Hand-over after the visit to the web shop

They want a plain robot vacuum cleaner that finds its way with a spinning laser scanner. Buyers are households with hard floors, short carpets and pets, who want the floor done while they are out. Volume is 200,000 a year. It sells at the cheap end of its kind, so cost weighs heavily.

What it must do:
- Pass under furniture 90 mm off the floor and between chair legs 400 mm apart, without wedging under anything slightly lower.
- Weigh under 4 kg.
- Hold 0.2 kg of dust in at least 300 ml, emptied without turning the robot over.
- Suction 2,500 Pa.
- Run 90 minutes in quiet mode and recharge within 8 hours.
- Travel at 0.25 m/s, cross 15 mm door sills, stop at stairs, and stop when picked up.
- See walls 5 m away.
- Notice furniture at a touch of 5 N.
- Clean corners and along skirting boards.
- Let the owner clear hair from the main brush without tools.
- Last three years of daily use, about 1,500 hours, in dry rooms with grit and hair.
- Any cover left open must stand a careless 10 N push at its edge.

It must meet IEC 60335-2-2, and be Class 1 under IEC 60825-1.

It has to use the customer's existing dock. This gives 19 V, up to 1 A, on two sprung contacts 68 mm apart. They press up from below, 42.5 mm behind the robot's front edge, and reach 10 mm above the floor. The dock sends a 38 kHz infrared beacon.

The maker is an appliance firm with moulding, presses, machining and assembly lines, and the usual suppliers of castings, sheet metal, wire parts, rubber, motors, cells and electronics.

## Design

**What the floor and the furniture ask**

I allow 3.2 kg for the robot and 0.2 kg for dust, so 33 N stands on the floor. The hardest drive case is the 15 mm sill. With all the weight on two wheels of 30 mm radius, the lever about the sill's edge is √(30² − 15²) = 26 mm. Each wheel then needs 16.7 N × 26 mm = 0.43 N m.

A bump at 0.25 m/s carries ½ × 3.4 × 0.25² = 0.11 J. Stopping that within 4 mm takes 27 N on average, so a bumper can report furniture but cannot cushion full speed. The robot must see obstacles and slow down first: the controller must drop to 0.1 m/s when the scanner or the infrared sensors report one ahead. That leaves 0.017 J, or 4 N on average.

**Stacking everything under 90 mm**

The body is round, 350 mm across, so that it can turn on the spot beside a wall. The drive axle lies 4 mm behind the centre, with a caster in front. From front to rear come battery, roller, bin and fan.

The scanner could stand over the bin. The bin's lid reaches 62.5 mm and the scanner needs 27 mm, which makes 89.5 mm: only 0.5 mm under the furniture, and the scanner would have to move aside for emptying. I put it over the roller instead. The roller bay's roof is at 46 mm, the scanner's base at 51 mm and the turret's top at 78 mm. The bin then lifts straight out through a rear lid.

**Wheels that drop without narrowing the roller**

A motor in line with the axle, inboard of the wheel, would reach from 107 to 69 mm off the centre. That takes 28 mm a side from the roller's bay. Growing the body to the full 400 mm would return only 25 mm, before any gears.

So each motor lies ahead of its wheel, on the pivot of a trailing arm, and swings with it. The arm is 63.8 mm long and drops 26°, or 28 mm. Its spring pulls 23 N at a 24.4 mm lever, which gives 9 N at the tyre. The robot's weight overcomes this and holds the arms on their upper stops. When the robot is lifted the arms fall and trip a switch each.

Four spur stages (12:42 twice, 14:32 twice) give 64:1. At 0.25 m/s the wheel turns at 80 rpm and the motor at 5,100 rpm, against 9,500 rpm unloaded at 12 V. Such a motor gives about 12 mN m per ampere. At the driver's limit of 1.9 A, less the motor's own friction, that is about 20 mN m × 64 × 0.8, or 1 N m, over twice what the sill needs.

At 1 N m the last mesh carries 1 / 0.0128 = 78 N. On 6.3 mm of face at module 0.8, with a form factor of 0.3, the tooth root sees about 52 MPa; on the sill it sees 22 MPa. Acetal and nylon gears alternate along the train. The output gear runs in a ball bearing and a plain bore in the cover.

**Getting dust to the middle**

The roller is 160 mm long and 36 mm across, with three rubber blades and three bristle strips. The blades are V-shaped and sweep toward a 54 mm mouth. One 12:42 gear stage and a 16:32 belt give 7:1 and 1,200 rpm. The roller's 45 mN m, about 2.5 N at its rim, costs the motor about 7 mN m. The roller hangs in a tray that floats 5°, a lift of 4 mm. A guard on four latches comes off by hand; the roller then slides 5.6 mm off its drive and drops out.

Two side brushes turn at 150 rpm through three 12:42 stages, 43:1. With both clusters in acetal, the middle mesh would run acetal on acetal. So the upper cluster is nylon, from a mould of its own, and the motor's pinion acetal. With three arms the robot moves 33 mm between passes; with two it would move 50 mm. Only the outer 7 mm or so of the bristles lies on the floor, so at full speed a single pass still leaves gaps.

**Air from mouth to grille**

A bought 30 W brushless blower, rated at 2,500 Pa, stands behind the bin. Air passes tray, bin, pleated filter and a flat duct into the fan's eye, then leaves through foam and a rear grille. Die-cut foam seals the joints from tray to exhaust chamber. The bin is 209 × 43 × 44 mm inside, 400 ml. Filter and finger wells take about 50 ml of it.

**A head that turns 32 million times**

At 6 turns a second, 1,500 hours make 32 million turns. Slip rings would wear and gather dust, so two flat coils 0.7 mm apart carry the power and an infrared link on the axis carries the data. A small motor turns the head by a round belt, on one 17 × 26 mm ball bearing. Laser and line camera stand 36 mm apart. The beam leaves at 69.4 mm, tilted up 0.5°, and clears the 67 mm rim by more than 3 mm.

The turret's cage slides back 1 mm onto a switch when furniture is too low.

**Touching, falling and docking**

The bumper covers 173° of the rim and moves 4 mm back and 3 mm sideways. Each of its two levers has a 3.1 N spring at 12.5 mm from the pivot, and a nose at 34 mm, so it pushes back with 1.1 N. Infrared sensors behind dark windows look ahead and sideways.

The front cliff sensors lead the caster by 19 mm. Braking at half of g from 0.25 m/s takes 6 mm, which leaves about 50 ms to react.

A 37° ramp under the nose and two skids lift the caster onto a sill. The bumper's lower edge, at 17.5 mm, passes over it. Two nickelled brass pads, 15 × 12 mm, meet the dock's contacts. Two front receivers steer onto the beacon, and a third in the rear knob finds it from nearly all round.

**Energy and wiring**

Four 18650 cells give 14.4 V × 2.6 Ah = 37 Wh. Ninety minutes therefore allow 25 W on average. At the full load of 4.6 A the pack lasts 34 minutes. A 0.6 A charger needs 4.3 hours plus its taper.

One main board lies across the front, with keyed sockets for its leads. Leads run over the bays between fences, with slack at wheels and tray. The top's harness hangs in hooks under the deck. It and the bumper's lead unplug at the board's front edge.

**What 200,000 a year does to the pieces**

This volume pays for moulds with slides, so nearly every structural piece is injection moulded, with drafted faces and rounded inside corners:
- PC-ABS for the skin, in a V0 grade for chassis and bottom cover, which enclose the battery.
- Glass-filled nylon for the wheel and belt gear cases and the scanner's base.
- ABS for tray, duct and guard; clear PC for the bin.
- TPU moulded over wheel hubs and bristle tufts.

The roller's core is extruded. Motors, fan, cells, bearings, belts and switches are bought.

**Putting it together and opening it again**

Pads, caster, speaker and rocker switch go into the chassis, then wheel modules, side drives, fan, duct, board and scanner from above. Tray, sensors and battery enter from below, and the bottom cover closes them in. The finished top is plugged in, lowered, and held by eight screws through that cover. Roller, guard, side brushes and bin go on last. For a new battery, both side brushes and eight cover screws have to come off.

**Checked against the brief**

- Height and width: met, 78 mm under 90 and 350 mm between 400. Soft bristles reach 24 mm past the rim at the front corners.
- Low furniture and short carpets: to be tested.
- Mass: met, 3.2 kg estimated, 4 allowed.
- Dust: met, about 350 ml against 300, lifted out from above. It lies 68 mm behind the axle and takes weight off the caster, so the balance with a full bin is to be worked out and tested: the empty robot's centre of mass must lie over 0.2 × 68 / 3.2 = 4.3 mm ahead of the axle.
- Suction: met as the fan's rating, just 2,500 Pa; at the mouth losses leave less, how much is to be tested. Air from the filter's lower half must rise through a gap of only 3.6 mm. Unless the buyer means the rating, a stronger fan is needed.
- Quiet run: to be tested against 25 W.
- Recharge: met, about 5 hours of the 8.
- Speed: met; 0.25 m/s takes 5,100 of the motor's 9,500 rpm.
- Sill: torque suffices; grip to be tested. The edge meets the tyre 60° round from the floor, where friction alone would need a coefficient of tan 60° = 1.7, so its lugs must hook on; if they slip, it needs deeper lugs or larger wheels. The belly, 8 mm up, lands on the sill before the wheels reach it; their springs alone then press them down, with 9 N or less each.
- Stairs and lifting: to be tested.
- 5 m range: to be tested. Each of the three cage posts blocks about 9° of the laser's turn and another 9° of the camera's; the knob behind blocks about 7° of each.
- 5 N touch: to be tested; the springs ask about 1.5 N rearward, friction comes on top.
- Corners: missed at the tip. With the body against both walls, the corner lies 175 × (√2 − 1) = 72 mm past the rim, and the bristles reach 24 mm; how well they sweep the rest is to be tested. Even bristles of 75 mm would end about 28 mm short of the tip, so the buyer must say before release whether it may stay unswept. Skirting boards: missed, as the bristles end 20 mm inside the body's side. Before release they must reach the wall without sweeping under the front cliff sensors or over the dock's contacts; merely lengthened to 55 + 20 = 75 mm from the brush's axis, they would do both. The model still has the bristles that stop short of the wall.
- Hair: met, no tools; the force that frees the guard is to be tested.
- 1,500 hours: to be tested. The brushed motors are a likely limit; their makers must state the brush life. So is the battery: 90 minutes a charge make 1,000 cycles, about twice what such cells usually bear, so a second pack must be planned.
- Push on the open lid: not shown. Shared evenly by both hinge arms, 10 N × 166 mm gives about 35 MPa where they are thinnest, 16 × 3 mm; PC-ABS yields at about 50. One arm alone would see about 70, so they must be thickened there before release. The rise at the bend is to be worked out; the weld is to be tested.
- Dock: contact positions (68 mm apart, 42.5 mm back, pressed down 2.4 mm) and voltage (19 V) met; homing to be tested.
- Both standards: to be tested. The lidar board powers the coils only while its light barrier counts the head's passing teeth, so the laser goes dark if the head stops; how quickly is part of the test. Standing still, its 3 mW exceeds Class 1's limit of about 0.6 mW, so the allowed delay must be worked out first.
- Cost: not costed; every piece must be priced before release.

design.py (build123d, millimetres) builds the pieces and their assembly, and ends with product, the parts list, where each made piece names the folder of its shop programs. Its other words: bodies: what moves as one, the first standing still; joins: how the copies of a body hold; joints: a tree, each at 0 in the pose drawn; after: joints that move first; holds_by: the pair that keeps a setting, or hand, or load; stops: copies that meet at the end of a range; couples: gears, screws, belts and cables; followers: pushed along until they touch; rolls: how it runs on the floor; springs: their two ends; cables: drawn only; order: each copy with the way it comes from, and how far; show: about six seconds of the product at work; comes_out: pulls right out; along: threaded on before the wire is fixed; limbs: a latch, tab or flap that bends as part of its piece; yearly: how many are made in a year; spec: the ratings, loads, sizes and flows of such a product; turn: leaves its place by turning; drives: what moves each axis; tools: tool points with their payload. Part 1 of 5:

FILE: design.py
"""Round lidar robot vacuum cleaner. The front, with the bumper, looks toward -y; copy 1 of a pair is on the right (+x)."""
import functools
import math

from build123d import *


# ---- Skin
R, R_SHOULDER, R_CROWN, R_RIM, R_PANEL, R_BELLY = 175, 174.5, 170.3, 166.5, 159.5, 162
BELLY, STRIP_Z, SEAM_Z, LINE_Z, SHOULDER_Z, PANEL_Z, RIM_Z, TURRET_Z = 8, 17.5, 23, 28, 62.5, 65, 67, 78
DECK_Z, GROOVE_Z = 63, 61.5  # the deck under the top panels, and the floor of the groove round them
REAR_END, BUMPER_END = 1.3, 3.6  # degrees ahead of the centre at which the rear wall and the bumper end
SEAM = 0.4  # between the front panel and the lid
WINDOW_HALF, WINDOW_FOOT, WINDOW_TOP = 87, LINE_Z + 0.4, 56.5
OBLONG_Y, OBLONG_Z, OBLONG_L, OBLONG_H = -101, 42.5, 24, 12  # as seen along x
RING_IN, RING_OUT = 40.7, 46.5
CAP_R, SLOT_LOW, SLOT_HIGH, CAGE_POST = 36.5, 64.3, 71.7, 6
POWER_Y, POWER_R, POWER_BEZEL_R = -124, 10, 11.6
HOME_Y, HOME_R, HOME_BEZEL_R = 118, 13, 16.2
LIGHT_Y, LIGHT_D, LIGHT_COLLAR_R = -80, 4.4, 3
KNOB_R, KNOB_Z = 10.6, 74.6
KNOB_Y = R - KNOB_R
R_SOLE, NOSE_R, NOSE_Z = 159.2, 170, 17  # the ramp of 37 degrees from the belly up to the bumper's strip

# ---- Mouldings and screws
WALL, THIN, DRAFT = 2.5, 2, 0.6
SHUT_OFF = 3  # the draft of a window's faces on which the mould's halves shut
COVE, THIN_COVE, RIB_COVE = 1.2, 0.9, 0.6  # radii in the inside corners of walls, of thin walls, and at the roots of ribs and bosses
FLOOR_COVE = 1.1  # on the chassis floor, where two walls stand only 2.4 apart
GATE_SINK = 0.7  # room for the vestige of a gate
FLOOR_T = 3
FLOOR = BELLY + WALL
FLOOR_TOP = FLOOR + FLOOR_T
DECK_UNDER, GROOVE_UNDER = DECK_Z - THIN, GROOVE_Z - THIN
R_TUB, R_DECK = 163, 167.5  # the chassis wall and the deck's edge, behind the bumper
BOSS, PILOT, CLEAR = 6.4, 2.3, 3.3  # for thread-forming screws of 2.9
SMALL_BOSS, SMALL_PILOT, SMALL_CLEAR = 5, 1.9, 2.5  # for those of 2.2
TINY_BOSS, TINY_PILOT = 4.2, 1.6  # for those of 2
TIGHT, SEAT_TIGHT, PIN_TIGHT, GLUED = 0.04, 0.08, 0.02, 0.1  # press fits on knurled shafts, in seats and on pins that are shut in; the play of a glued seat
SEAL_W, SEAL_SQUEEZE = 3, 0.3  # width of the narrow foam seals, and how much of itself such a seal is squeezed
SIDES = (1, -1)


def pair(*places):
    """Each place on the right, and its mirror image on the left."""
    return [(side * x, y) for x, y in places for side in SIDES]


def polar(r, angle, centre=(0, 0)):
    return centre[0] + r * math.cos(math.radians(angle)), centre[1] + r * math.sin(math.radians(angle))


def lean(height, angle=SHUT_OFF):
    """How far a face of that height leans at an angle."""
    return height * math.tan(math.radians(angle))


def skin_r(z):
    """Radius of the side wall, which leans in by its draft."""
    return R - (z - SEAM_Z) * (R - R_SHOULDER) / (SHOULDER_Z - SEAM_Z)


COLUMNS, COLUMN_Z = pair((29, -149), (153, 24), (121, 96), (51, 146)), 46  # the screws that close the housings
COVER_SCREWS = pair((77, -134), (63, -76), (143, 50), (84, 113))
PANEL_SCREWS, PANEL_BOSS_Z = pair((150, -20), (66, -27), (40, -106)), 57.5
STRIP_SCREWS, STRIP_BOSS_Z = pair(*[polar(170.8, a - 90) for a in (12, 45, 78)]), 30.5

# ---- Gears
# Teeth, pins and plain journals get a plastic-safe PAO grease with PTFE before their case is closed; the belts stay dry.
FINE, COARSE, SHIFT, BACKLASH = 0.5, 0.8, 0.3, 0.1  # modules; profile shift and thinning of each tooth, in modules
PINION, FINE_WHEEL, COARSE_PINION, COARSE_WHEEL = 12, 42, 14, 32  # teeth
FINE_C, COARSE_C = FINE * (PINION + FINE_WHEEL) / 2, COARSE * (COARSE_PINION + COARSE_WHEEL) / 2
FACE, CLUSTER_L = 3, 6.7
LAYERS = (2.5, 6, 9.6)  # where the gear wheels lie, from the outside of a case's floor

# ---- Motors: can, body length, end cap, terminals, shaft, shaft length, boss, boss height, screws from the axis, thread
MOTOR_385 = (27.7, 37.8, 5.5, 5, 2.3, 12, 10, 2, 8, 2.5)
MOTOR_500 = (32, 19.5, 3, 3, 2, 9, 8, 1.5, 8.5, 2.5)
MOTOR_300 = (24.4, 12.3, 2.5, 2.5, 2, 8, 6, 1.2, 8.5, 2)
SPOT_FACE = 0.5  # under the heads of the M2.5 screws, which then enter by one diameter

# ---- Wheel modules
WHEEL_R, WHEEL_W, TRACK, AXLE_Y, RIM_R, LUGS = 30, 16, 230, 4, 26, 20
ARM_PINS = (FINE_C, 2 * FINE_C, 2 * FINE_C + COARSE_C)
PIN_SLOT = 0.25  # play of the first two pins in the cover, each way along the arm
ARM_L, ARM_R, ARM_DEPTH, SLEEVE_L, DROP = 2 * FINE_C + 2 * COARSE_C, 16.2, 14.5, 24, 26
ARM_X, PIVOT_Y = TRACK / 2 + WHEEL_W / 2 + 1, AXLE_Y - ARM_L
ARM_SCREWS = [(x, y) for x in (1.5 * FINE_C, ARM_L - COARSE_C / 2) for y in (13.4, -13.4)]
WELL = (ARM_X - 19, ARM_X + 19, PIVOT_Y - 17, AXLE_Y + 33)  # x0, x1, y0, y1 inside
WELL_ROOF, EAR_R = 50, 3.7
WELL_SCREWS = [(112, WELL[2] - 8), (129, WELL[2] - 8), (124, WELL[3] + 8)]
HORN_STOP, HORN_EYE = 9.5, (5.6, 24.4)  # rear edge and spring eye of the arm's horn at full drop, from the pivot
SPRING_X, SPRING_Y, SPRING_Z, SPRING_POST = ARM_X + ARM_DEPTH + 1, 22.4, 54.4, 4.8  # the spring's anchor on the housing
WHEEL_SPRING = dict(wire=0.9, outer=7, active_coils=50, free_length=46, initial_tension=4)  # close-wound; free and fitted lengths are the body's, without the full loop at each end
ENCODER_Z, ENCODER_R, ENCODER_T = -41.6, 13.5, 1  # along the motor's axis

# ---- Roller module
ROLLER_Y, ROLLER_R, ROLLER_X0, ROLLER_L, CORE_R, CORE_HEX, ROWS = -10, 18, -85.2, 160, 10, 9, 6
ROD_D, ROD_L, FLANGE_R, BRISTLE_R = 5, ROLLER_L + 8, 10.8, 18.3  # the bristles reach 0.3 into a hard floor
CHEVRON, SADDLE_T = 72, 1.2  # degrees by which the ends of a blade lead its middle; the blade's seat on the core
NOTCH_R, ROLLER_SLIDE, FELT_BORE = 11.1, 5.6, 10.4  # without its guard the roller slides so far to the left, off its drive, and drops out
ROD_KNURLS = [(5.5, 12.5), (ROD_L - 4.5, ROD_L - 0.6)]  # under the two caps
TUNNEL_R, GUARD_Z, TRAY_Z, TRAY_X0, TRAY_X1 = 19.5, 4, 6, -93, 79
TRAY_PIVOT, FLOAT = (37, 29), 5
GUARD_RAMP = [(-26, TRAY_Z), (-35, 10.2)]  # upper face of the guard's nose, which an edge on the floor lifts
MOUTH_HALF, MOUTH_LOW, MOUTH_HIGH, FLANGE_Y = 27, 22, 37, 43.8
LATCH_X, LATCH_HALF, LATCH_Z, ROLLER_LEAD = 45, 4.7, 19, (37.5, 36.5)
BAY, BAY_ROOF = (-97.5, 97.5, -42, 45.5), 46
NICHE = (-101.2, BAY[0] + 2, ROLLER_Y - NOTCH_R - 0.6, ROLLER_Y + NOTCH_R + 0.6)  # takes the bearing block as the roller slides
BELT_PITCH, BELT_TEETH, BELT_W, BIG_PULLEY, SMALL_PULLEY, BELT_C = 2, 55, 6, 32, 16, 30.7  # GT2 belt, 110 long; the centres take up the play of the pin, and stretch it by 0.15
ROLLER_MOTOR_ANGLE = 52
ROLLER_MOTOR_AT = polar(FINE_C, ROLLER_MOTOR_ANGLE, (BELT_C, 0))
BELT_CASE_DEPTH, BELT_CASE_SCREWS = 13.3, [(-17.2, 14.5), (17.2, 14.5), (47, -3)]
BELT_CLUSTER_L = BELT_CASE_DEPTH - GATE_SINK - LAYERS[0]
DRIVE_SQUARE, SOCKET_MOUTH, SOCKET_FLOOR = 7.2, -0.9, 4.6  # the roller's square, and its socket as from the tray's end

# ---- Side brushes
BRUSH_X, BRUSH_Y, BRUSH_ANGLE, BRUSH_ARMS, TUFT_Z = 100, -104, -19, 3, 5.6
BRUSH_ARM_L, TUFT_ROOT = 21, 13
TUFT = [(BRUSH_ARM_L, TUFT_Z, 0.9, 0.9), (25, TUFT_Z - 0.4, 1.5, 0.9), (32, 3, 2.1, 0.9), (40, 1.3, 2.2, 0.8), (48, 0.6, 1.8, 0.6), (55, 0.4, 1, 0.4)]  # radius, height, half width, half thickness, as it lies pressed on the floor; free, its tip hangs 3 lower
SIDE_Z, SIDE_ANGLE, SIDE_DEPTH, SIDE_R, SIDE_SQUARE = 14, 200, 13.3, 13.5, 5  # the gear case
SIDE_EARS = [(1.5 * FINE_C, 17.5), (1.5 * FINE_C, -17.5)]
BRUSH_HUB_Z = SIDE_Z - 1.5 - GATE_SINK  # the gate on the hub's top clears the case

# ---- Caster, battery, sensors and pads
CASTER_Y, CASTER_R, CASTER_W, TRAIL, STEM_D, FORK_Z, STEM_SEAT, STEM_TOP = -135, 10, 16, 7, 4, 21.5, 27.5, 34
BATTERY_BAY, PLUG_BAY, BATTERY_ROOF, CELL_D, PACK_L = (-38.5, 38.5, -112.8, -44.2), (30, 52, -93, -50), 33.5, 18.8, 67
SKID_X, SKID_Z = 21.5, 3.5  # the two skids that lift the caster onto a sill
CLIFFS = [(154.5, 17.5), (153, 84)]  # radius, and degrees from the front; the first pair leads the caster by 19
CLIFF_L, CLIFF_W = 16, 8
PAD_X, PAD_Y, PAD_L, PAD_W, PAD_T, PAD_TAB = 34, -132.5, 18, 12, 0.4, 4
PLINTH, CHASSIS_GATE, SPRUE_HOLE = (PAD_X - 11, PAD_X + 11, PAD_Y - 7, PAD_Y + 7), (0, 58), 5.8
SPEAKER_AT, ROCKER_AT, ROCKER_Z = (126, 70), (-128, 66), 57.5

# ---- Bin and air way
BIN_HALF, BIN_Y0, BIN_Y1, BIN_RIM, BIN_TOP = 106.7, 48.2, 95.6, 59.5, 60.5  # its lid lies at BIN_TOP, on a seal
BIN_GATE = (0, (BIN_Y0 + BIN_Y1) / 2)
FILTER_HALF, FILTER_LOW, FILTER_HIGH, FILTER_DEPTH, FILTER_LEAD, PLEATS = 62, 23, 53, 10, 6.3, 30
BIN_SNAP_X, BIN_SNAP_Z, BIN_SNAP_W, BIN_SNAP_T, NIB_W, THUMB_TAB, BIN_MAGNET = 72, 49.5, 11, 1.2, 6, 3, (98.5, 72)
BIN_SNAPS = [(0, BIN_Y0, -1), (BIN_SNAP_X, BIN_Y1, 1), (-BIN_SNAP_X, BIN_Y1, 1)]  # one latch in front, and two hooks behind on which the lid tilts open
FLAP_HALF, FLAP_LOW, FLAP_ROOT, FLAP_TOP, FLAP_T, FLAP_OPEN = 30, 19.5, 39, 45, 0.5, 70
DUCT_Y, DUCT_LOW, DUCT_HIGH, DUCT_WALL, DUCT_SCREWS = 99.2, 39.6, 53, 1.8, pair((42, 131))
FAN_Y, FAN_LOW, FAN_HIGH, FAN_EYE, IMPELLER_R = 137, 22, 37, 15, 27
FAN_MOUNTS, MOUNT_NECK, SPACER_D, SPACER_L = [(37, 113), (36, 152), (-36, 152)], 6.5, 4.5, 5.5
EXHAUST_X0, EXHAUST_X1, EXHAUST_X2, EXHAUST_Y, GRILLE_X, GRILLE_SLOTS = -106, -75, -61, 133.2, 83, 7  # the chamber's walls; it widens behind its foam
SNOUT = (FAN_Y - 34.5, FAN_Y - 15, FAN_LOW, FAN_HIGH)  # the fan's outlet, as seen along x

# ---- Lidar
LIDAR_Z, LIDAR_T, BEARING_Z, BELT_Z, HEAD_BOARD_Z, BEAM_Z, HOOD_R, HOOD_Z = 51, 1.5, 54, 57.7, 61, 69.4, 33.3, 75.3
LIDAR_MOTOR_AT, LIDAR_SCREWS = (-48, 26), [polar(44, 30 + 90 * k) for k in range(4)]
HEAD_PULLEY_R, MOTOR_PULLEY_R, CORD = 30, 6, 1.5
BASELINE, LASER_TOE, BEAM_RISE = 36, 8, 0.5  # the beam is aimed up by so many degrees, and passes 3.7 over the rim
MARKS, MARK_R, MARK_T, MARK_Z = 30, 30.6, 1.2, 52.9  # the encoder's teeth, which run through a light barrier
FORK, FORK_GAP, FORK_H, FORK_LIFT, FORK_PINS = (-2.1, 2.1, -3.2, 3.2), 3, 5.4, 0.6, pair((1.25, 2.5), (1.25, -2.5))
TURRET_TRAVEL, TURRET_SWITCH_AT, TURRET_SPRING_X, TURRET_SPRING_Y = 1, (-50, -36), 34, -33  # the cage gives way rearward onto a switch, against a spring that stands between its legs
FRAME_SCREWS, FRAME_FOOT, HOOD_SCREWS = pair((6.5, 16)), 1.1, pair((22, -6))
LIDAR_BOARD, LIDAR_BOARD_Z, LIDAR_BOARD_HOLES, HEAD_BOARD_R = (-16, 16, -46, 41), 47.9, [(0, 37), (-11, -37)], 26.5

# ---- Bumper guides and levers, lid hinges, buttons
TRAVEL, SWAY = 4, 1.2  # rearward in mm; sideways in degrees about the middle sleeve, 3 mm at the sides
TAB_Z, SLEEVES, SLEEVE_SINK, SIDE_STOP = 54, [(0, -148), *pair((50, -143))], 0.7, 83  # the side stops lie so many degrees from the front
SHELF_X, SHELF_Y = 150, -36  # inner and rear edge of the shelves that carry the bumper's two ends
LEVER_ANGLE, LEVER_L, LEVER_RADIAL, LEVER_SPRING_X, LEVER_SEAT, LEVER_OUT = 48, 34, 149, 12.5, -18.5, 1
LEVER_SWITCH = (30.4, -12.5)
LEVER_SPRING = dict(wire=0.5, outer=5, active_coils=11, free_length=21)
HINGE_X, HINGE_Y, HINGE_Z, HINGE_W, HINGE_TAIL, LID_OPEN = 64, -7, 59.5, 16, 11, 100
LID_GATE, BUMPER_GATE, LID_MAGNET, LID_MAGNET_T = (0, 61), (0, -170.6), (-28, 146), 1.5
KEY_BOARD, KEY_BOARD_Z, KEY_BOARD_T, KEY_HOLES, KEY_TRAVEL, KEY_PLAY, TACT_H = (-25, 25, -10, 10), 56, 1.2, pair((20, -5)), 0.25, 0.4, 4.3
SWITCH_PITCH, SWITCH_T, SWITCH_HINGE, SWITCH_SWING = 6.5, 5.8, (-5.4, 5.3), 10.5  # 13 x 6 subminiature microswitch

# ---- Main board and bumper board
MAIN_Z, MAIN_T = 38, 1.6
MAIN_OUTLINE = [(-71, -47), (-71, -100), (-43, -100), (-43, -127), (43, -127), (43, -100), (71, -100), (71, -47)]
MAIN_HOLES = pair((66, -52), (38, -122))
REAR_ROW, SIDE_ROW, FRONT_ROW = -51.5, 66, -122.5
SOCKETS = {
    "right side cliff": (57, REAR_ROW), "speaker": (50, REAR_ROW), "bin sensor": (44, REAR_ROW), "fan": (32, REAR_ROW), "roller": (14, REAR_ROW - 0.5),
    "lidar": (-17.5, REAR_ROW), "lidar motor": (-30, REAR_ROW), "turret": (-50, REAR_ROW), "left side cliff": (-57, REAR_ROW),
    "top": (11, FRONT_ROW), "bumper": (-10, FRONT_ROW), "battery": (44.75, -80), "rocker": (-57.5, -73),
    **{f"{hand} {name}": (side * x, y) for hand, side in (("right", 1), ("left", -1)) for name, x, y in (
        ("drop", SIDE_ROW, -61), ("wheel", SIDE_ROW, -90), ("brush", 52, -95.5), ("front cliff", 38.5, -113), ("pad", 26, FRONT_ROW))},
}
TOP_PINS = {"left bump": 2, "power key": 2, "right bump": 2, "home key": 2, "dock receiver": 3}  # the branches of the top's harness, from pin 1 of its plug
ALONG_Y = ("drop", "wheel", "front cliff", "battery", "rocker")  # sockets whose pins stand in a row along y
KEY_SOCKET, LIDAR_SOCKET, ENCODER_SOCKET, COIL_LEADS = (19, 5), (0, -41), (0, -14), [(8, -15), (-13, -13)]
IR_BOARD, IR_BOARD_Y, IR_BOARD_Z, IR_BOARD_T, IR_HOLES = (-30, 30, -9, 9), -163.4, 42, 1.2, pair((26, 4.5))
BEACON_EYES, BAFFLE, BAFFLE_H, BAFFLE_PEGS = pair((5.4, -3.6)), (-11.2, 11.2, -8.2, 1), 7, pair((12.6, -3.6))
IR_SOCKET, WALL_SOCKET = (0, 3.5), (26, -4)
HARNESS_Z, HOOKS = 58, [(94.1, -24, 0), (94.1, 24, 0), (117.2, 52, 0), (85, 117.4, 58)]  # the top's harness, and the hooks that hold it: x, y, angle

# ---- Frames of the modules
ARM = {side: Plane((side * ARM_X, PIVOT_Y, WHEEL_R), (0, 1, 0), (side, 0, 0)).location for side in SIDES}
BELT_CASE = Plane((TRAY_X1, ROLLER_Y, ROLLER_R), (0, 1, 0), (1, 0, 0)).location
SIDE_TURN = {1: SIDE_ANGLE, -1: 180 - SIDE_ANGLE}
SIDE_DRIVE = {side: Pos(side * BRUSH_X, BRUSH_Y, SIDE_Z) * Rot(0, 0, SIDE_TURN[side]) for side in SIDES}
CLIFF = [Rot(0, 0, side * angle) * Pos(0, -radius, FLOOR) for radius, angle in CLIFFS for side in SIDES]
LEVER = {side: Rot(0, 0, side * LEVER_ANGLE) * Plane((-side * LEVER_L, -LEVER_RADIAL, TAB_Z + WALL / 2), (side, 0, 0), (0, 0, -side)).location for side in SIDES}
LEVER_REACH = skin_r(TAB_Z + WALL) - WALL - LEVER_RADIAL
DROP_SWITCH_AT, DROP_SWITCH_Z = (ARM_X + 2, PIVOT_Y + HORN_STOP + 6.1), WELL_ROOF + 1
TURRET_SWITCH = Pos(*TURRET_SWITCH_AT, LIDAR_Z + LIDAR_T + SWITCH_T / 2) * Rot(0, 0, 180)
REED = Pos(BIN_HALF + 3.1, BIN_MAGNET[1], FLOOR + 1) * Rot(0, -DRAFT, 0) * Pos(2.5, 0, 49)  # on the drafted wall of the bin's well
ACROSS = Plane.YZ  # sections across the robot: their x is y, their y is z, and they are drawn out along x
FRONTAL = Plane.XZ  # outlines as seen from the front; they are drawn out along -y


def spot(frame, x=0, y=0, z=0):
    """A point of a module's frame, in the robot's coordinates."""
    return [round(v, 3) for v in (frame * Pos(x, y, z)).position]


# ================================================================ Features
def feature(solid, mode):
    if mode != Mode.PRIVATE:
        add(solid, mode=mode)
    return solid


def outline(*corners):
    """A sketch through corners (x, y), or (x, y, radius) where they are rounded."""
    with BuildSketch() as sketch:
        Polygon(*[(c[0], c[1]) for c in corners], align=None)
        for x, y, radius in (c for c in corners if len(c) > 2):
            fillet(sketch.vertices().sort_by_distance((x, y, 0))[0], radius)
    face = sketch.sketch.face()
    return face if face.normal_at().Z > 0 else -face


def rectangles(*boxes, r=0):
    """A sketch of rectangles (x0, x1, y0, y1) with corners of radius r."""
    with BuildSketch() as sketch:
        for x0, x1, y0, y1 in boxes:
            with Locations(((x0 + x1) / 2, (y0 + y1) / 2)):
                if r:
                    RectangleRounded(abs(x1 - x0), abs(y1 - y0), r)
                else:
                    Rectangle(abs(x1 - x0), abs(y1 - y0))
    return sketch.sketch


def around(*circles):
    """The outline of a band stretched anticlockwise round circles (x, y, r)."""
    normals = [math.degrees(math.atan2(b[1] - a[1], b[0] - a[0]) - math.acos((a[2] - b[2]) / math.dist(a[:2], b[:2]))) for a, b in zip(circles, circles[1:] + circles[:1])]
    with BuildSketch() as sketch:
        with BuildLine():
            for k, (here, ahead) in enumerate(zip(circles, circles[1:] + circles[:1])):
                on, off = normals[k - 1], normals[k]
                ThreePointArc(*[polar(here[2], on + f * ((off - on) % 360), here) for f in (0, 0.5, 1)])
                Line(polar(here[2], off, here), polar(ahead[2], off, ahead))
        make_face()
    return sketch.sketch


def grown(box, by):
    return box[0] - by, box[1] + by, box[2] - by, box[3] + by


def both(box):
    """A rectangle on the right, and its mirror image."""
    return box, (-box[1], -box[0], box[2], box[3])


def level_edges(solid, level, axis=Axis.Z):
    """The edges that lie in the plane at that level along an axis."""
    return ShapeList(e for e in solid.edges() if all(abs((e @ t).dot(axis.direction) - level) < 1e-4 for t in (0, 0.3, 1)))


def corners_in(edges):
    """Those of these edges that are inside corners."""
    return edges.filter_by(Edge.is_interior)


def drawn(sketch, z0, z1, mode=Mode.ADD, draft=0, on=Plane.XY, end=0):
    """Extrudes a sketch from z0 to z1 of a plane; it narrows on the way by the draft, and its far edges have the radius end."""
    solid = extrude(sketch, abs(z1 - z0), taper=draft, mode=Mode.PRIVATE)
    if end:
        solid = solid.fillet(end, level_edges(solid, abs(z1 - z0)))
    return feature(on.offset(z0) * (solid if z1 > z0 else solid.mirror(Plane.XY)), mode)


def blocks(boxes, z0, z1, mode=Mode.ADD, r=0, draft=DRAFT, on=Plane.XY, end=0):
    """Drafted pads, ribs or pockets."""
    return drawn(rectangles(*boxes, r=r), z0, z1, mode, draft, on, end)


def posts(places, d, z0, z1, mode=Mode.ADD, draft=DRAFT, on=Plane.XY):
    """Drafted bosses, pins or cored holes, d across at z0."""
    height, way = abs(z1 - z0), math.copysign(1, z1 - z0)
    post = Solid.make_cone(d / 2, d / 2 - height * math.tan(math.radians(draft)), height) if draft else Solid.make_cylinder(d / 2, height)
    return feature(Compound([on * (Plane((x, y, z0), (1, 0, 0), (0, 0, way)) * post) for x, y in places]), mode)


def holes(places, d, z0, z1, on=Plane.XY):
    """Plain pin holes and seats."""
    return posts(places, d, z0, z1, Mode.SUBTRACT, 0, on)


def cores(places, d, z0, z1, on=Plane.XY):
    """Drafted holes, d across at their mouth z0."""
    return posts(places, d, z0, z1, Mode.SUBTRACT, on=on)


def turned(*corners, mode=Mode.ADD, start=0, arc=360, at=(0, 0)):
    """Revolves a section of corners (r, z) about z, from the angle start."""
    section = Plane.XZ.rotated((0, 0, start)) * outline(*corners)
    return feature(Pos(*at) * revolve(section, Axis.Z, arc, mode=Mode.PRIVATE), mode)


def ring(r0, r1, z0, z1, **more):
    return turned((r0, z0), (r1, z0), (r1, z1), (r0, z1), **more)


def rooted(places, d, z0, z1, radius=RIB_COVE, mode=Mode.ADD):
    """Drafted bosses that rise from a floor at z0, with a fillet round their roots."""
    r, height, foot = d / 2, abs(z1 - z0), d / 2 + radius + 0.1
    boss = turned((0, -0.5), (foot, -0.5), (foot, 0), (r, 0, radius), (r - lean(height, DRAFT), height), (0, height), mode=Mode.PRIVATE)
    return feature(Compound([Plane((x, y, z0), (1, 0, 0), (0, 0, math.copysign(1, z1 - z0))) * boss for x, y in places]), mode)


def lead_in(places, d, z, way, size=0.4, on=Plane.XY):
    """Chamfers the mouths of holes that run from z in that way."""
    add([on * (Plane((x, y, z), (1, 0, 0), (0, 0, way)) * Solid.make_cone(d / 2 + size, d / 2 - 0.1, size + 0.1)) for x, y in places], mode=Mode.SUBTRACT)


def screw_posts(places, top):
    """Bosses on the chassis floor, cored from both ends."""
    posts(places, BOSS + 0.4, FLOOR + 1, top)
    cores(places, PILOT, top, max(top - 11, FLOOR + 1.4))
    lead_in(places, PILOT, top, -1)
    if top - FLOOR > 16:
        cores(places, 3.2, FLOOR, top - 12.5)


CENTRE = [(0, 0)]
REAR = dict(start=-REAR_END, arc=180 + 2 * REAR_END)
FRONT = dict(start=180 + BUMPER_END, arc=180 - 2 * BUMPER_END)
SNOUT_WAY = grown(SNOUT, SEAL_W * (1 - SEAL_SQUEEZE))  # the notch in the exhaust chamber's wall, which grips the collar on the fan's outlet


# ================================================================ Chassis and bottom cover
def chassis_windows():
    """The tray's way to the bin, the slots of its pivots, the roller's niche and the rocker's tower with its door; all open downward."""
    (y, z), (rx, ry) = TRAY_PIVOT, ROCKER_AT
    half = 3.05 + lean(z + 3.1 - FLOOR)
    slot = outline((y - half, FLOOR), (y + half, FLOOR), (y + 3.05, z + 3.1, 3), (y - 3.05, z + 3.1, 3))
    ends = blocks([(-BAY[1] - 3.6, BAY[1] + 3.6, 0, R)], FLOOR, BAY_ROOF, Mode.PRIVATE, draft=SHUT_OFF)
    return [
        blocks([(-MOUTH_HALF - 11.5, MOUTH_HALF + 11.5, BAY[3] - 5, BIN_Y0 + 2.6)], FLOOR, 43, Mode.PRIVATE, r=2.2, draft=SHUT_OFF),
        *[drawn(slot, side * (BAY[1] - 2), side * (BAY[1] + 4), Mode.PRIVATE, on=ACROSS) & ends for side in SIDES],
        blocks([NICHE], FLOOR, WHEEL_R - 0.5, Mode.PRIVATE, r=1),
        blocks([(rx - 11.8, -BIN_HALF - 2.6, ry - 8.8, ry + 8.8)], FLOOR, ROCKER_Z - THIN, Mode.PRIVATE, r=1.8, end=THIN_COVE),
        blocks([(rx - 8, rx + 8, ry - 13.5, ry - 4)], FLOOR, 47, Mode.PRIVATE, r=2.2, draft=SHUT_OFF),
    ]


def arm_bearings(mode=Mode.SUBTRACT, side=1, reach=3):
    """The two bores in which a wheel's arm swings, half in the chassis and half in the wheel housing."""
    return [posts([(PIVOT_Y, WHEEL_R)], d, side * x0, side * x1, mode, 0, ACROSS) for d, x0, x1 in ((2 * ARM_R, WELL[0] - reach, WELL[0] + 1), (8.3, WELL[1] - 1, WELL[1] + reach))]


def chassis_pockets():
    """All that is hollowed out of the chassis from below."""
    x0, y0 = LIDAR_MOTOR_AT
    cup = drawn(around((x0 - 7, y0, 15.6), (x0, y0, 15.6)), BAY_ROOF, 31.5, Mode.PRIVATE, DRAFT, end=THIN_COVE + THIN)
    bay = blocks([BAY], FLOOR, BAY_ROOF - THIN, Mode.PRIVATE, r=3) - cup  # roller bay, less the lidar motor's cup
    return [
        bay.fillet(COVE, level_edges(bay, BAY_ROOF - THIN)),
        *[blocks([box], FLOOR, BATTERY_ROOF - WALL, Mode.PRIVATE, r=3, end=COVE) for box in (BATTERY_BAY, PLUG_BAY)],
        turned((0, FLOOR), (19.8, FLOOR), (19.5, FORK_Z + 3, 1), (4.7, FORK_Z + 3), (4.6, STEM_SEAT), (0, STEM_SEAT), mode=Mode.PRIVATE, at=(0, CASTER_Y)),
        posts(COLUMNS, 7.2, FLOOR, COLUMN_Z - WALL, Mode.PRIVATE),
        *chassis_windows(),
    ]


def wheel_opening(mode=Mode.SUBTRACT):
    """Where each wheel and its arm swing down through the floor."""
    x0, x1, _, y1 = grown(WELL, -0.4)
    corners = [(x0, y1, 3), (x0, AXLE_Y - 38, 3), (ARM_X - 1, AXLE_Y - 38), (ARM_X - 1, PIVOT_Y - 5.5, 2), (x1, PIVOT_Y - 5.5, 2), (x1, y1, 3)]
    for side in SIDES:
        drawn(outline(*[(side * c[0], *c[1:]) for c in corners]), BELLY, FLOOR_TOP, mode)


def latch_recesses(z0, z1):
    """Room for the latch and the hooks of the bin's lid, in the well and in the deck."""
    half, reach = BIN_SNAP_W / 2 + 0.8, BIN_SNAP_T + 0.6
    blocks([(x - half, x + half, y - out, y + out * (reach + (THUMB_TAB + 0.4) * (out < 0))) for x, y, out in BIN_SNAPS], z0, z1, Mode.SUBTRACT)


def speaker_holes():
    holes([SPEAKER_AT, *[polar(r, 360 * k / n, SPEAKER_AT) for r, n in ((5, 6), (9.8, 12)) for k in range(n)]], 3, BELLY, FLOOR_TOP)


BIN_WELL = (-BIN_HALF - 0.5, BIN_HALF + 0.5, BIN_Y0 - 0.8, BIN_Y1 + 0.8)


def chassis_walls():
    """The floor with the wells, bays and walls that stand on it, still solid, and rounded where they meet."""
    rx, ry = ROCKER_AT
    x1, x2, y = EXHAUST_X1, EXHAUST_X2, EXHAUST_Y
    dogleg = [(x1 + 1.3, BIN_Y1 - 2), (x1 + 1.3, y, COVE), (x2 + 1.3, y, 3.8), (x2 + 1.3, R), (x2 - 1.3, R), (x2 - 1.3, y + 2.6, COVE), (x1 - 1.3, y + 2.6, 2), (x1 - 1.3, BIN_Y1 - 2)]
    (left, right, ahead, behind), (_, far, low, high) = grown(BATTERY_BAY, WALL), grown(PLUG_BAY, WALL)
    battery = [(left, behind), (left, ahead, 5.5), (right, ahead, 5.5), (right, low, COVE), (far, low, 5.5), (far, high, 5.5), (right, high), (right, behind)]
    _, side, front, back = grown(BAY, 2.4)
    with BuildPart() as walls:
        blocks([grown((-R, R, -R, R), 5)], FLOOR + 1, FLOOR_TOP, draft=0)
        blocks(both(grown(WELL, WALL + 0.2)), FLOOR + 1, WHEEL_R, r=6.2)
        drawn(outline((-side, front, 5.4), (side, front, 5.4), (side, back), (-side, back)), FLOOR + 1, BAY_ROOF, draft=DRAFT)  # the roller's bay
        blocks([(-WELL[0] + 1.5, BAY[0] - 1, NICHE[2] - THIN, NICHE[3] + THIN)], FLOOR + 1, WHEEL_R)
        drawn(outline(*battery), FLOOR + 1, BATTERY_ROOF, draft=DRAFT)
        blocks([grown(BIN_WELL, 2.6)], FLOOR + 1, DECK_UNDER, r=7)
        blocks([(rx - 14, -BIN_HALF + 4, ry - 11, ry + 11)], FLOOR + 1, ROCKER_Z, r=4)  # the rocker's tower, against the bin's well
        blocks([(EXHAUST_X0 - 1.3, EXHAUST_X0 + 1.3, BIN_Y1 - 2, R)], FLOOR + 1, DECK_UNDER - 0.1)  # the exhaust chamber, which the deck closes
        drawn(outline(*dogleg), FLOOR + 1, DECK_UNDER - 0.1, draft=DRAFT)
        fillet(corners_in(walls.edges().filter_by(lambda e: e.bounding_box().size.Z > BAY_ROOF - FLOOR)), THIN_COVE)  # where the tower and the chamber stand against the well
        fillet(corners_in(level_edges(walls, FLOOR_TOP)), FLOOR_COVE)
        fillet([e for z in (BATTERY_ROOF, BAY_ROOF) for e in corners_in(level_edges(walls, z))], COVE)
    return walls.part


@functools.cache
def make_chassis():
    """The tub that carries every module. Only its lower rim is seen."""
    front = [(0, FLOOR), (R_BELLY, FLOOR), (NOSE_R, NOSE_Z - 0.5), (NOSE_R, NOSE_Z), (NOSE_R - 3, NOSE_Z), (R_TUB + 1.1, NOSE_Z - 2.2), (R_TUB + 0.1, NOSE_Z - 2.2, RIB_COVE), (R_TUB, SEAM_Z)]
    rear = [(0, FLOOR), (R_BELLY, FLOOR), (R - 0.2, STRIP_Z, 1.5), (R, SEAM_Z)]
    (x0, y0), (rx, ry) = LIDAR_MOTOR_AT, ROCKER_AT
    side_posts = [spot(SIDE_DRIVE[side], *ear)[:2] for side in SIDES for ear in SIDE_EARS]
    walls = chassis_walls()
    with BuildPart() as inner:  # wells and walls, trimmed to the tub
        add(walls)
        blocks([(EXHAUST_X1 - 3, EXHAUST_X1 + 3, SNOUT_WAY[0] - 0.3, SNOUT_WAY[1] + 0.3)], DECK_UNDER, SNOUT_WAY[2], Mode.SUBTRACT)
        turned((R_PANEL - 4.3, DECK_UNDER), (R_PANEL - 4.1, GROOVE_UNDER - 0.1), (R + 40, GROOVE_UNDER - 0.1), (R + 40, DECK_UNDER), mode=Mode.SUBTRACT)
        add(turned((0, FLOOR), (R_SOLE, FLOOR), (R_TUB - 0.2, 14), (R_TUB - 0.1, SEAM_Z), (R_TUB - 0.6, RIM_Z), (0, RIM_Z), mode=Mode.PRIVATE)
            + turned((0, FLOOR + 1), (R_SOLE, FLOOR + 1), (R - 2, 18.5), (R - 2, SEAM_Z + 1.9), (R - 2.8, SEAM_Z + 1.9), (R - 3.4, RIM_Z), (0, RIM_Z), mode=Mode.PRIVATE, start=30, arc=120), mode=Mode.INTERSECT)
    with BuildPart() as chassis:
        turned(*front, (0, SEAM_Z))
        turned(*rear, (R - 1.4, SEAM_Z), (R - 1.45, SEAM_Z + 2), (0, SEAM_Z + 2), **REAR)  # with the lip that locates the upper housing
        turned((0, FLOOR_TOP), (R_TUB - 2.8, FLOOR_TOP, COVE), (R_TUB - 2.7, SEAM_Z), (R_TUB - 2.7, 30), (0, 30), mode=Mode.SUBTRACT)
        turned((0, FLOOR_TOP), (R_BELLY - 1.4, FLOOR_TOP), (R - 2.7, 19.4, COVE), (R - 2.5, 30), (0, 30), mode=Mode.SUBTRACT, start=-0.5, arc=181)
        turned((R_TUB - 2.7, SEAM_Z), (R_TUB, SEAM_Z), (R_TUB - 0.4, GROOVE_UNDER), (R_TUB - 2.3, GROOVE_UNDER), start=180.5, arc=179)  # wall behind the bumper
        for angle, half in ((-90, 64), (-36, 36), (-144, 36)):  # notches for the bumper's tabs, levers and sensors
            blocks([(145, R, -half, half)], RIM_Z, WHEEL_R, Mode.SUBTRACT, on=Plane.XY.rotated((0, 0, angle)))
        blocks([(-R, R, -2, 9)], RIM_Z, SEAM_Z + 2, Mode.SUBTRACT)  # and its two ends
        blocks(both((SHELF_X - 10, R, -75, SHELF_Y + 10)), RIM_Z, TAB_Z - 0.2, Mode.SUBTRACT)  # the bumper's shelves slide on the wall here
        add(inner.part)
        stop = R_DECK + 0.1 + SLEEVES[0][1] * math.sin(math.radians(SIDE_STOP)) * math.radians(SWAY)
        for angle in (SIDE_STOP - 90, -SIDE_STOP - 90):  # the bumper's strip meets these pads in a knock from the side
            blocks([(R_TUB - 2, stop + 0.05, -4, 4)], NOSE_Z - 2.6, SEAM_Z - 1, on=Plane.XY.rotated((0, 0, angle)))
        blocks(both(PLINTH), FLOOR + 1, BELLY, r=2)  # they carry the charging pads through the bottom cover
        posts([CHASSIS_GATE], 5.5, FLOOR + 1, BELLY)  # the sprue's pad, which locates that cover
        blocks([(NICHE[0] - 1, BAY[0] - 1, NICHE[2] - 1.6, NICHE[3] + 1.6)], WHEEL_R - 0.2, WHEEL_R + 1.5)
        stop_y = polar(HINGE_TAIL, 180 + LID_OPEN)[0] + HINGE_Y + 1.96  # the tails of the open lid's hinge arms stand against these ribs
        blocks([box for end in SIDES for x in [HINGE_X + end * (HINGE_W / 2 + 1.7)] for box in both((x - 1.2, x + 1.2, stop_y, stop_y + 8))], BAY_ROOF - 1, BAY_ROOF + 5)
        blocks([*both((77.2, 78.8, 0, 28)), *both((97.2, 98.8, -20, 20)), (40.2, 41.8, -6, 10)], BAY_ROOF - 1, DECK_UNDER - 2.5)  # fences that keep the leads from lidar, hinges and wheels
        turned((0, FLOOR + 1), (23.4, FLOOR + 1), (23.4, FLOOR_TOP), (22.15, FLOOR_TOP, FLOOR_COVE), (21.9, FORK_Z + 5.5, 2), (7, FORK_Z + 5.5), (6.9, STEM_SEAT + 2.2), (4.5, STEM_SEAT + 2.2), (4.4, STEM_TOP), (0, STEM_TOP), at=(0, CASTER_Y))
        rooted(COLUMNS, 11.15, FLOOR_TOP, COLUMN_Z, FLOOR_COVE)
        posts(COVER_SCREWS, BOSS, FLOOR + 1, FLOOR + 10.5)
        posts(LIDAR_SCREWS, BOSS, BAY_ROOF - 1, LIDAR_Z)
        posts(pair((BRUSH_X, BRUSH_Y)), 16, FLOOR + 1, SIDE_Z)
        ring(14.15, 15.7, FLOOR + 1, FLOOR_TOP + 2.5, at=SPEAKER_AT)
        screw_posts(pair(*WELL_SCREWS), WHEEL_R)
        screw_posts(side_posts, SIDE_Z + SIDE_DEPTH - THIN)
        screw_posts(MAIN_HOLES, MAIN_Z)
        screw_posts(DUCT_SCREWS, DUCT_LOW)
        screw_posts(FAN_MOUNTS, FAN_LOW - 2)
        blocks([*both((40, 101, -88.8, -87.2)), *both((108, 151, 54.2, 55.8)), (52, 109, 121.2, 122.8), (74.2, 75.8, 97, 140)], FLOOR + 1, FLOOR_TOP + 4)  # floor ribs
        gusset = drawn(outline((146, FLOOR + 1), (159, FLOOR + 1), (R - 2, 18.2), (R - 2, SEAM_Z), (156, SEAM_Z)), -1, 1, Mode.PRIVATE, on=FRONTAL) & blocks([(140, R, -0.9, 0.9)], FLOOR, SEAM_Z, Mode.PRIVATE)
        add([Rot(0, 0, angle) * gusset for angle in (15, 46, 55, 134, 143, 152, 165)])
        blocks(both(WELL), WHEEL_R, FLOOR_TOP, Mode.SUBTRACT, r=3.5)
        blocks([BIN_WELL], DECK_UNDER, FLOOR_TOP, Mode.SUBTRACT, r=5, end=COVE)
        latch_recesses(DECK_UNDER, BAY_ROOF)
        cores([CHASSIS_GATE], 3, FLOOR_TOP, FLOOR + 1)
        posts([BIN_GATE], 10, FLOOR_TOP, FLOOR_TOP - GATE_SINK, Mode.SUBTRACT, 45)  # this dish clears the gate under the bin
        blocks([(-FILTER_HALF - 6.5, FILTER_HALF + 6.5, BIN_Y1 - 3, DUCT_Y + 1)], DECK_UNDER, FILTER_LOW - FILTER_LEAD - 0.8, Mode.SUBTRACT)  # the filter's way to the fan
        drawn(around((x0 - 7, y0, 13.6), (x0, y0, 13.6)), BAY_ROOF, 33.5, Mode.SUBTRACT, DRAFT, end=THIN_COVE)
        for pocket in chassis_pockets():
            add(pocket, mode=Mode.SUBTRACT)
        wheel_opening()
        for side in SIDES:
            arm_bearings(side=side)
        holes(COLUMNS, CLEAR, COLUMN_Z - WALL, COLUMN_Z)
        cores(COVER_SCREWS, PILOT, FLOOR, FLOOR + 8.8)
        cores(LIDAR_SCREWS, PILOT, LIDAR_Z, BAY_ROOF - THIN)
        holes([(0, CASTER_Y)], STEM_D + 0.2, STEM_SEAT, STEM_TOP)
        lead_in([(0, CASTER_Y)], STEM_D + 0.2, STEM_SEAT, 1)
        holes(pair((BRUSH_X, BRUSH_Y)), 11.2, FLOOR, SIDE_Z)
        blocks([(rx - 9.6, rx + 9.6, ry - 6.5, ry + 6.5)], ROCKER_Z - THIN, ROCKER_Z, Mode.SUBTRACT, draft=0)  # cut-out of a 21 x 15 rocker switch
        holes([ROLLER_LEAD], 9, BAY_ROOF - THIN, BAY_ROOF)
        blocks([(39, 50.5, -90, -70)], BATTERY_ROOF - WALL, BATTERY_ROOF, Mode.SUBTRACT, r=2, draft=0)  # the battery's plug reaches the board here
        blocks(both(grown(PLINTH, -1.3)), FLOOR_TOP, FLOOR, Mode.SUBTRACT, r=1)
        slots = [(x + end * (PAD_L / 2 - PAD_T - 0.4), x + end * (PAD_L / 2 + 0.6), y - PAD_TAB / 2 - 0.15, y + PAD_TAB / 2 + 0.15) for x, y in pair((PAD_X, PAD_Y)) for end in SIDES]
        blocks(slots, BELLY, FLOOR, Mode.SUBTRACT, draft=0)
        for place in CLIFF:
            blocks([(-CLIFF_L / 2 - 0.15, CLIFF_L / 2 + 0.15, -CLIFF_W / 2 - 0.15, CLIFF_W / 2 + 0.15)], 0, FLOOR_T, Mode.SUBTRACT, draft=0, on=Plane(place))
            blocks([(-CLIFF_L / 2 - 2.7, CLIFF_L / 2 + 2.7, -CLIFF_W / 2 - 0.15, CLIFF_W / 2 + 0.15)], 0, 1.2, Mode.SUBTRACT, draft=0, on=Plane(place))
        speaker_holes()
    return chassis.part


def make_bottom_cover():
    """Closes the belly, and holds battery, cliff sensors and roller tray in. Only its edge is seen."""
    y, z = TRAY_PIVOT
    with BuildPart() as cover:
        turned((0, BELLY), (R_SOLE, BELLY, 3), (R_BELLY - 0.15, FLOOR - 0.5), (R_BELLY - 0.15, FLOOR), (0, FLOOR))
        blocks([(BAY[0] + 0.5, BAY[1] - 0.5, GUARD_RAMP[1][0] - 2, FLANGE_Y + 0.8), NICHE], BELLY, FLOOR, Mode.SUBTRACT, r=1.5, draft=0)
        skid = outline((CASTER_Y - 21, BELLY + 0.4), (CASTER_Y - 3, SKID_Z, 8), (CASTER_Y + 4, SKID_Z, 4), (CASTER_Y + 14, BELLY + 0.4))
        add(drawn(skid, -R, R, Mode.PRIVATE, on=ACROSS) & blocks(both((SKID_X - 0.9, SKID_X + 0.9, -R, 0)), BELLY + 1, 0, Mode.PRIVATE))
        blocks(both((BAY[1] - 0.1, BAY[1] + 2.5, y - 3.1, y + 3.1)), FLOOR - 1, z - 3.1)  # fingers under the tray's pivots
        wheel_opening()
        holes([(0, CASTER_Y)], 40, BELLY, FLOOR)
        holes(pair((BRUSH_X, BRUSH_Y)), 13, BELLY, FLOOR)
        holes(COVER_SCREWS, CLEAR, BELLY, FLOOR)
        lead_in(COVER_SCREWS, CLEAR, BELLY, 1, 1.2)
        for place in CLIFF:
            blocks([(-CLIFF_L / 2 + 1, CLIFF_L / 2 - 1, -CLIFF_W / 2 + 1, CLIFF_W / 2 - 1)], -WALL, 0, Mode.SUBTRACT, r=1.5, draft=0, on=Plane(place))
        blocks(both(grown(PLINTH, 0.3)), BELLY, FLOOR, Mode.SUBTRACT, r=2.3, draft=0)
        holes([CHASSIS_GATE], SPRUE_HOLE, BELLY, FLOOR)
        holes(COLUMNS, 6.4, BELLY, FLOOR)  # the top's screws are reached through these
        speaker_holes()
    return cover.part


def make_charging_pad(tabs_set=True):
    """A brass plate whose two tabs pass through its plinth on the chassis and are bent over"""
    x, bend, top, tip = PAD_L / 2, 0.4, WALL + PAD_T, 3
    upright = top + tip - (2 - math.pi / 2) * (bend + PAD_T / 2) - PAD_T
    leg = [(x, top, bend + PAD_T), (x - tip, top), (x - tip, WALL), (x - PAD_T, WALL, bend)] if tabs_set else [(x, upright), (x - PAD_T, upright)]
    half = [(x, -PAD_T, bend + PAD_T), *leg, (x - PAD_T, 0, bend)]
    with BuildPart() as pad:
        drawn(outline(*half, *[(-c[0], *c[1:]) for c in half[::-1]]), -PAD_TAB / 2, PAD_TAB / 2, on=FRONTAL)
        blocks([(-x + 1.5, x - 1.5, -PAD_W / 2, PAD_W / 2)], -PAD_T, 0, r=1, draft=0)
    return pad.part


# ================================================================ Upper housing, panels and buttons
def side_wall(foot):
    """Outside of the side wall from foot up, with its fine line and its chamfer."""
    line = [(skin_r(LINE_Z), LINE_Z - 0.3), (skin_r(LINE_Z) - 0.2, LINE_Z - 0.15), (skin_r(LINE_Z) - 0.2, LINE_Z + 0.15), (skin_r(LINE_Z), LINE_Z + 0.3)]
    return [(skin_r(foot), foot), *line, (R_SHOULDER, SHOULDER_Z, 1), (R_CROWN, RIM_Z, 1), (R_RIM, RIM_Z, 0.4)]


def grille(mode=Mode.SUBTRACT):
    """Slots in the rear wall: the exhaust on the left, cooling air on the right"""
    slots = [box for k in range(GRILLE_SLOTS) for box in both((GRILLE_X - 17, GRILLE_X + 17, 31 + 4 * k, 33.4 + 4 * k))]
    return drawn(rectangles(*slots, r=1.1), -132, -220, mode, on=FRONTAL)


MAGNET_SEAT = DECK_Z - 2 * LID_MAGNET_T - 0.2  # of the magnet in the deck that holds the lid shut

def housing_recesses():
    """What is sunk into the deck from above."""
    mouth = 2.05 + lean(DECK_Z - HINGE_Z + 2.1)
    cradle = outline((HINGE_Y - mouth, DECK_Z), (HINGE_Y - 2.05, HINGE_Z - 2.1, 2), (HINGE_Y + 2.05, HINGE_Z - 2.1, 2), (HINGE_Y + mouth, DECK_Z))
    return [
        posts(PANEL_SCREWS, SMALL_BOSS + 0.6, DECK_Z, PANEL_BOSS_Z, Mode.PRIVATE),
        turned((0, DECK_Z), (4.8, DECK_Z), (4.8, MAGNET_SEAT + LID_MAGNET_T), (3 + GLUED / 2, MAGNET_SEAT + LID_MAGNET_T), (3 + GLUED / 2, MAGNET_SEAT), (0, MAGNET_SEAT), mode=Mode.PRIVATE, at=LID_MAGNET),
        *[blocks([(-2.8, 2.4, -2.8, 2.8)], DECK_Z, HARNESS_Z - 1.1, Mode.PRIVATE, draft=SHUT_OFF, on=Plane(Pos(x, y) * Rot(0, 0, angle))) for x, y, angle in HOOKS],
        *[drawn(cradle, side * (HINGE_X - HINGE_W / 2 - 4.5), side * (HINGE_X + HINGE_W / 2 + 4.5), Mode.PRIVATE, on=ACROSS) for side in SIDES],
    ]


@functools.cache
def make_upper_housing():
    """The deck with the rear half of the side wall."""
    x, y = ROCKER_AT
    key_bosses = [(hx, by + hy) for by in (POWER_Y, HOME_Y) for hx, hy in KEY_HOLES]
    pivots = [spot(LEVER[side])[:2] for side in SIDES]
    with BuildPart() as housing:
        turned((CAP_R + TURRET_TRAVEL + 0.5, DECK_UNDER), (CAP_R + TURRET_TRAVEL + 0.5, DECK_Z - 0.4), (RING_OUT + 1.2, DECK_Z - 0.4), (RING_OUT + 1.6, DECK_Z), (R_PANEL - 2, DECK_Z), (R_PANEL - 1.9, GROOVE_Z), (R_DECK, GROOVE_Z), (R_DECK, GROOVE_UNDER), (R_PANEL - 3.8, GROOVE_UNDER), (R_PANEL - 4, DECK_UNDER))
        turned(*side_wall(SEAM_Z), (R_RIM - 0.2, GROOVE_Z), (R_RIM - 0.2, GROOVE_UNDER), (168.4, GROOVE_UNDER), (168.6, 64), (170, 64), (R_SHOULDER - WALL, GROOVE_Z),
               (R - WALL, SEAM_Z + 2.2), (R - 1.25, SEAM_Z + 2.2), (R - 1.2, SEAM_Z), **REAR)
        end = turned((R_TUB + 0.7, SEAM_Z + 2.2), (R - 2, SEAM_Z + 2.2), (R_SHOULDER - 2, GROOVE_Z), (170.3, 64.5), (168, 64.5), (167, 60.5), (R_TUB + 0.2, 60.5), mode=Mode.PRIVATE)
        add(end & blocks([(-R, R, -3.7, -1.2)], RIM_Z, SEAM_Z, Mode.PRIVATE))  # the wall's two closed ends
        posts([(0, KNOB_Y)], 13.6, GROOVE_Z - 1, RIM_Z + 0.3)
        posts(COLUMNS, BOSS + 0.3, DECK_UNDER + 1, COLUMN_Z)
        posts(PANEL_SCREWS, SMALL_BOSS + 4, DECK_UNDER + 1, PANEL_BOSS_Z - 1.8)
        posts([LID_MAGNET], 12.4, DECK_UNDER + 1, MAGNET_SEAT - 1.5)
        posts(key_bosses, SMALL_BOSS, DECK_UNDER + 1, KEY_BOARD_Z + KEY_BOARD_T)
        posts(SLEEVES + pivots, BOSS, DECK_UNDER + 1, TAB_Z + WALL + 0.2)
        blocks([(px - 6.5, px + 6.5, py - 0.7, py + 0.7) for px, py in SLEEVES + pivots], DECK_UNDER + 0.3, TAB_Z + WALL + 0.2)
        for start in (-21, 190.5):  # they keep the bumper's shelves down
            ring(R_TUB - 2.2, R_TUB - 0.6, TAB_Z + WALL + 0.2, GROOVE_UNDER + 1, start=start, arc=10.5)
        blocks([(x - 13.2, x + 13.2, y - 10.2, y + 10.2)], DECK_UNDER + 1, ROCKER_Z + 0.2, r=3.5)  # skirt round the rocker switch
        blocks([(EXHAUST_X1 - 1.1, EXHAUST_X1 + 1.1, SNOUT_WAY[0] - 0.15, SNOUT_WAY[1] + 0.15)], DECK_UNDER + 1, SNOUT_WAY[3])  # shuts the exhaust chamber over the fan's outlet
        for hx, hy, angle in HOOKS:
            blocks([(-2.2, 3.8, -2.4, 2.4)], DECK_UNDER + 1, HARNESS_Z - 2.3, on=Plane(Pos(hx, hy) * Rot(0, 0, angle)))
        blocks(both((HINGE_X - HINGE_W / 2 - 6.3, HINGE_X + HINGE_W / 2 + 6.3, HINGE_Y - 4, HINGE_Y + 4)), DECK_UNDER + 1, HINGE_Z - 4, r=1)
        blocks([*both((20, 95, -66.7, -65.3)), *both((20, 84, -97.7, -96.3)), *both((59.3, 60.7, -112, -33)), *both((40, 88, 39.3, 40.7)), (-58, -34, 117.3, 118.7), (34, 74, 117.3, 118.7), (-0.7, 0.7, -72, -48)], DECK_UNDER + 1, DECK_UNDER - 2)  # ribs
        for side in SIDES:  # each bump lever's spring seat and stop, and the pin and the boss of its switch
            plan = Plane(LEVER[side])
            deck, low = -side * (DECK_UNDER + 1 - plan.origin.Z), side * 2.8
            sx, sy = LEVER_SPRING_X, LEVER_SEAT + 0.05
            blocks([(sx - 4.3, sx + 4.3, sy - 1.6, sy), (sx - 4.3, sx - 2.8, sy - 1, sy + 4), (sx + 2.8, sx + 4.3, sy - 1, sy + 4)], deck, low, on=plan)
            posts([spot(Rot(0, 0, LEVER_OUT), 20, 4)[:2]], 3.12, deck, low / 2, on=plan)
            pins = [(LEVER_SWITCH[0] + end * SWITCH_PITCH / 2, LEVER_SWITCH[1]) for end in SIDES]
            posts(pins, TINY_BOSS + 0.1, deck, -side * SWITCH_T / 2, on=plan)
            posts(pins[:1], 1.95, -side * SWITCH_T / 2, 0, on=plan)
            holes(pins[1:], TINY_PILOT, -side * SWITCH_T / 2, -side * (DECK_Z - plan.origin.Z), plan)
        for recess in housing_recesses():
            add(recess, mode=Mode.SUBTRACT)
        blocks([BIN_WELL], DECK_UNDER, DECK_Z, Mode.SUBTRACT, r=5, draft=0)
        latch_recesses(DECK_Z, DECK_UNDER)
        blocks([(-FILTER_HALF - 4, FILTER_HALF + 4, BIN_Y1 - 3, BIN_Y1 + 2.2)], DECK_UNDER, DECK_Z, Mode.SUBTRACT, r=1, draft=0)
        half = HINGE_W / 2 + 0.25
        tail = HINGE_Y - HINGE_TAIL
        slots = [(HINGE_X - half, HINGE_X + half, tail, 3), (HINGE_X - half - 1.6, HINGE_X + half + 1.6, 2, 24.5), (HINGE_X - half - 4.2, HINGE_X + half + 4.2, tail - 2.7, tail + 2.7)]
        blocks([box for slot in slots for box in both(slot)], HINGE_Z - 5, DECK_Z, Mode.SUBTRACT, draft=0)
        blocks([(x - 11.5, x + 11.5, y - 8.5, y + 8.5)], DECK_Z, ROCKER_Z, Mode.SUBTRACT, r=1.8)
        holes([(0, POWER_Y)], 2 * POWER_R + 0.5, DECK_UNDER, DECK_Z)
        holes([(0, HOME_Y)], 2 * HOME_R + 0.5, DECK_UNDER, DECK_Z)
        holes([(0, LIGHT_Y)], 5, DECK_UNDER, DECK_Z)
        cores([(0, KNOB_Y)], 10.15, RIM_Z + 0.3, GROOVE_UNDER - 1)
        cores(COLUMNS, PILOT, COLUMN_Z, DECK_UNDER - 2)
        lead_in(COLUMNS, PILOT, COLUMN_Z, 1)
        cores(SLEEVES + pivots, PILOT, TAB_Z + WALL, DECK_Z)
        cores(key_bosses, SMALL_PILOT, KEY_BOARD_Z + 1, DECK_Z)
        holes(PANEL_SCREWS, SMALL_CLEAR, PANEL_BOSS_Z - 2, PANEL_BOSS_Z)
        grille()
    return housing.part


def seam_edge():
    """What is cut from the lid's side of the seam; the bevel under it lets the lid swing over the front panel."""
    drawn(outline((-R, DECK_Z - 1), (2.2, DECK_Z - 1), (SEAM / 2, PANEL_Z - 0.5), (SEAM / 2, PANEL_Z + 1), (-R, PANEL_Z + 1)), -R, R, Mode.SUBTRACT, on=ACROSS)


def top_disc(button_y, bezel_r):
    """The round top, with the rebate for the bright ring and the seat of a button's bezel."""
    turned((RING_IN + 2.2, DECK_Z - 0.3), (RING_OUT + 1, DECK_Z - 0.3), (RING_OUT + 1.3, DECK_Z), (R_PANEL, DECK_Z), (R_PANEL - 0.05, PANEL_Z, 0.4), (RING_OUT + 0.2, PANEL_Z), (RING_OUT + 0.15, DECK_Z + 1), (RING_IN + 2.2, DECK_Z + 1))
    holes([(0, button_y)], 2 * bezel_r + 0.1, DECK_Z + 1, PANEL_Z)
    holes([(0, button_y)], 2 * bezel_r - 0.7, DECK_Z, PANEL_Z)


def make_front_panel():
    with BuildPart() as panel:
        top_disc(POWER_Y, POWER_BEZEL_R)
        blocks([(-R, R, -SEAM / 2, R)], DECK_UNDER, PANEL_Z, Mode.SUBTRACT, draft=0)
        keepers = [box for end in SIDES for x in [HINGE_X + end * (HINGE_W / 2 + 2.4)] for box in both((x - 0.9, x + 0.9, HINGE_Y - 1.9, HINGE_Y + 1.9))]
        blocks(keepers, DECK_Z + 0.5, HINGE_Z + 2.1)  # they close the cradles of the lid's pivots
        posts(PANEL_SCREWS, SMALL_BOSS, DECK_Z + 0.5, PANEL_BOSS_Z)
        cores(PANEL_SCREWS, SMALL_PILOT, PANEL_BOSS_Z, DECK_Z + 0.3)
        holes([(0, LIGHT_Y)], LIGHT_D + 0.2, DECK_Z, PANEL_Z)
        holes([(0, LIGHT_Y)], 2 * (LIGHT_COLLAR_R + GATE_SINK), DECK_Z, DECK_Z + 1.05)  # takes the light guide's collar and its gate
    return panel.part


def make_lid():
    half = HINGE_W / 2 + 0.1
    with BuildPart() as lid:
        top_disc(HOME_Y, HOME_BEZEL_R)
        seam_edge()
        holes([(0, KNOB_Y)], 2 * KNOB_R + 1, DECK_Z, PANEL_Z)  # lets the lid rise past the knob that overhangs it
        blocks(both((HINGE_X - half - 1.2, HINGE_X + half + 1.2, 7, 23.3)), DECK_Z + 0.5, DECK_Z - 1.5, r=1)  # sockets of the hinge arms
        blocks(both((HINGE_X - half, HINGE_X + half, 5, 22.1)), DECK_Z - 1.5, DECK_Z, Mode.SUBTRACT, draft=0)
        posts([LID_MAGNET], 8.6, DECK_Z + 0.5, DECK_Z - LID_MAGNET_T)
        holes([LID_MAGNET], 6 + GLUED, DECK_Z - LID_MAGNET_T, DECK_Z)
        posts([LID_GATE], 5, DECK_Z + 0.5, DECK_Z - 1.5)  # the sprue's pad, over a finger well of the bin
    return lid.part
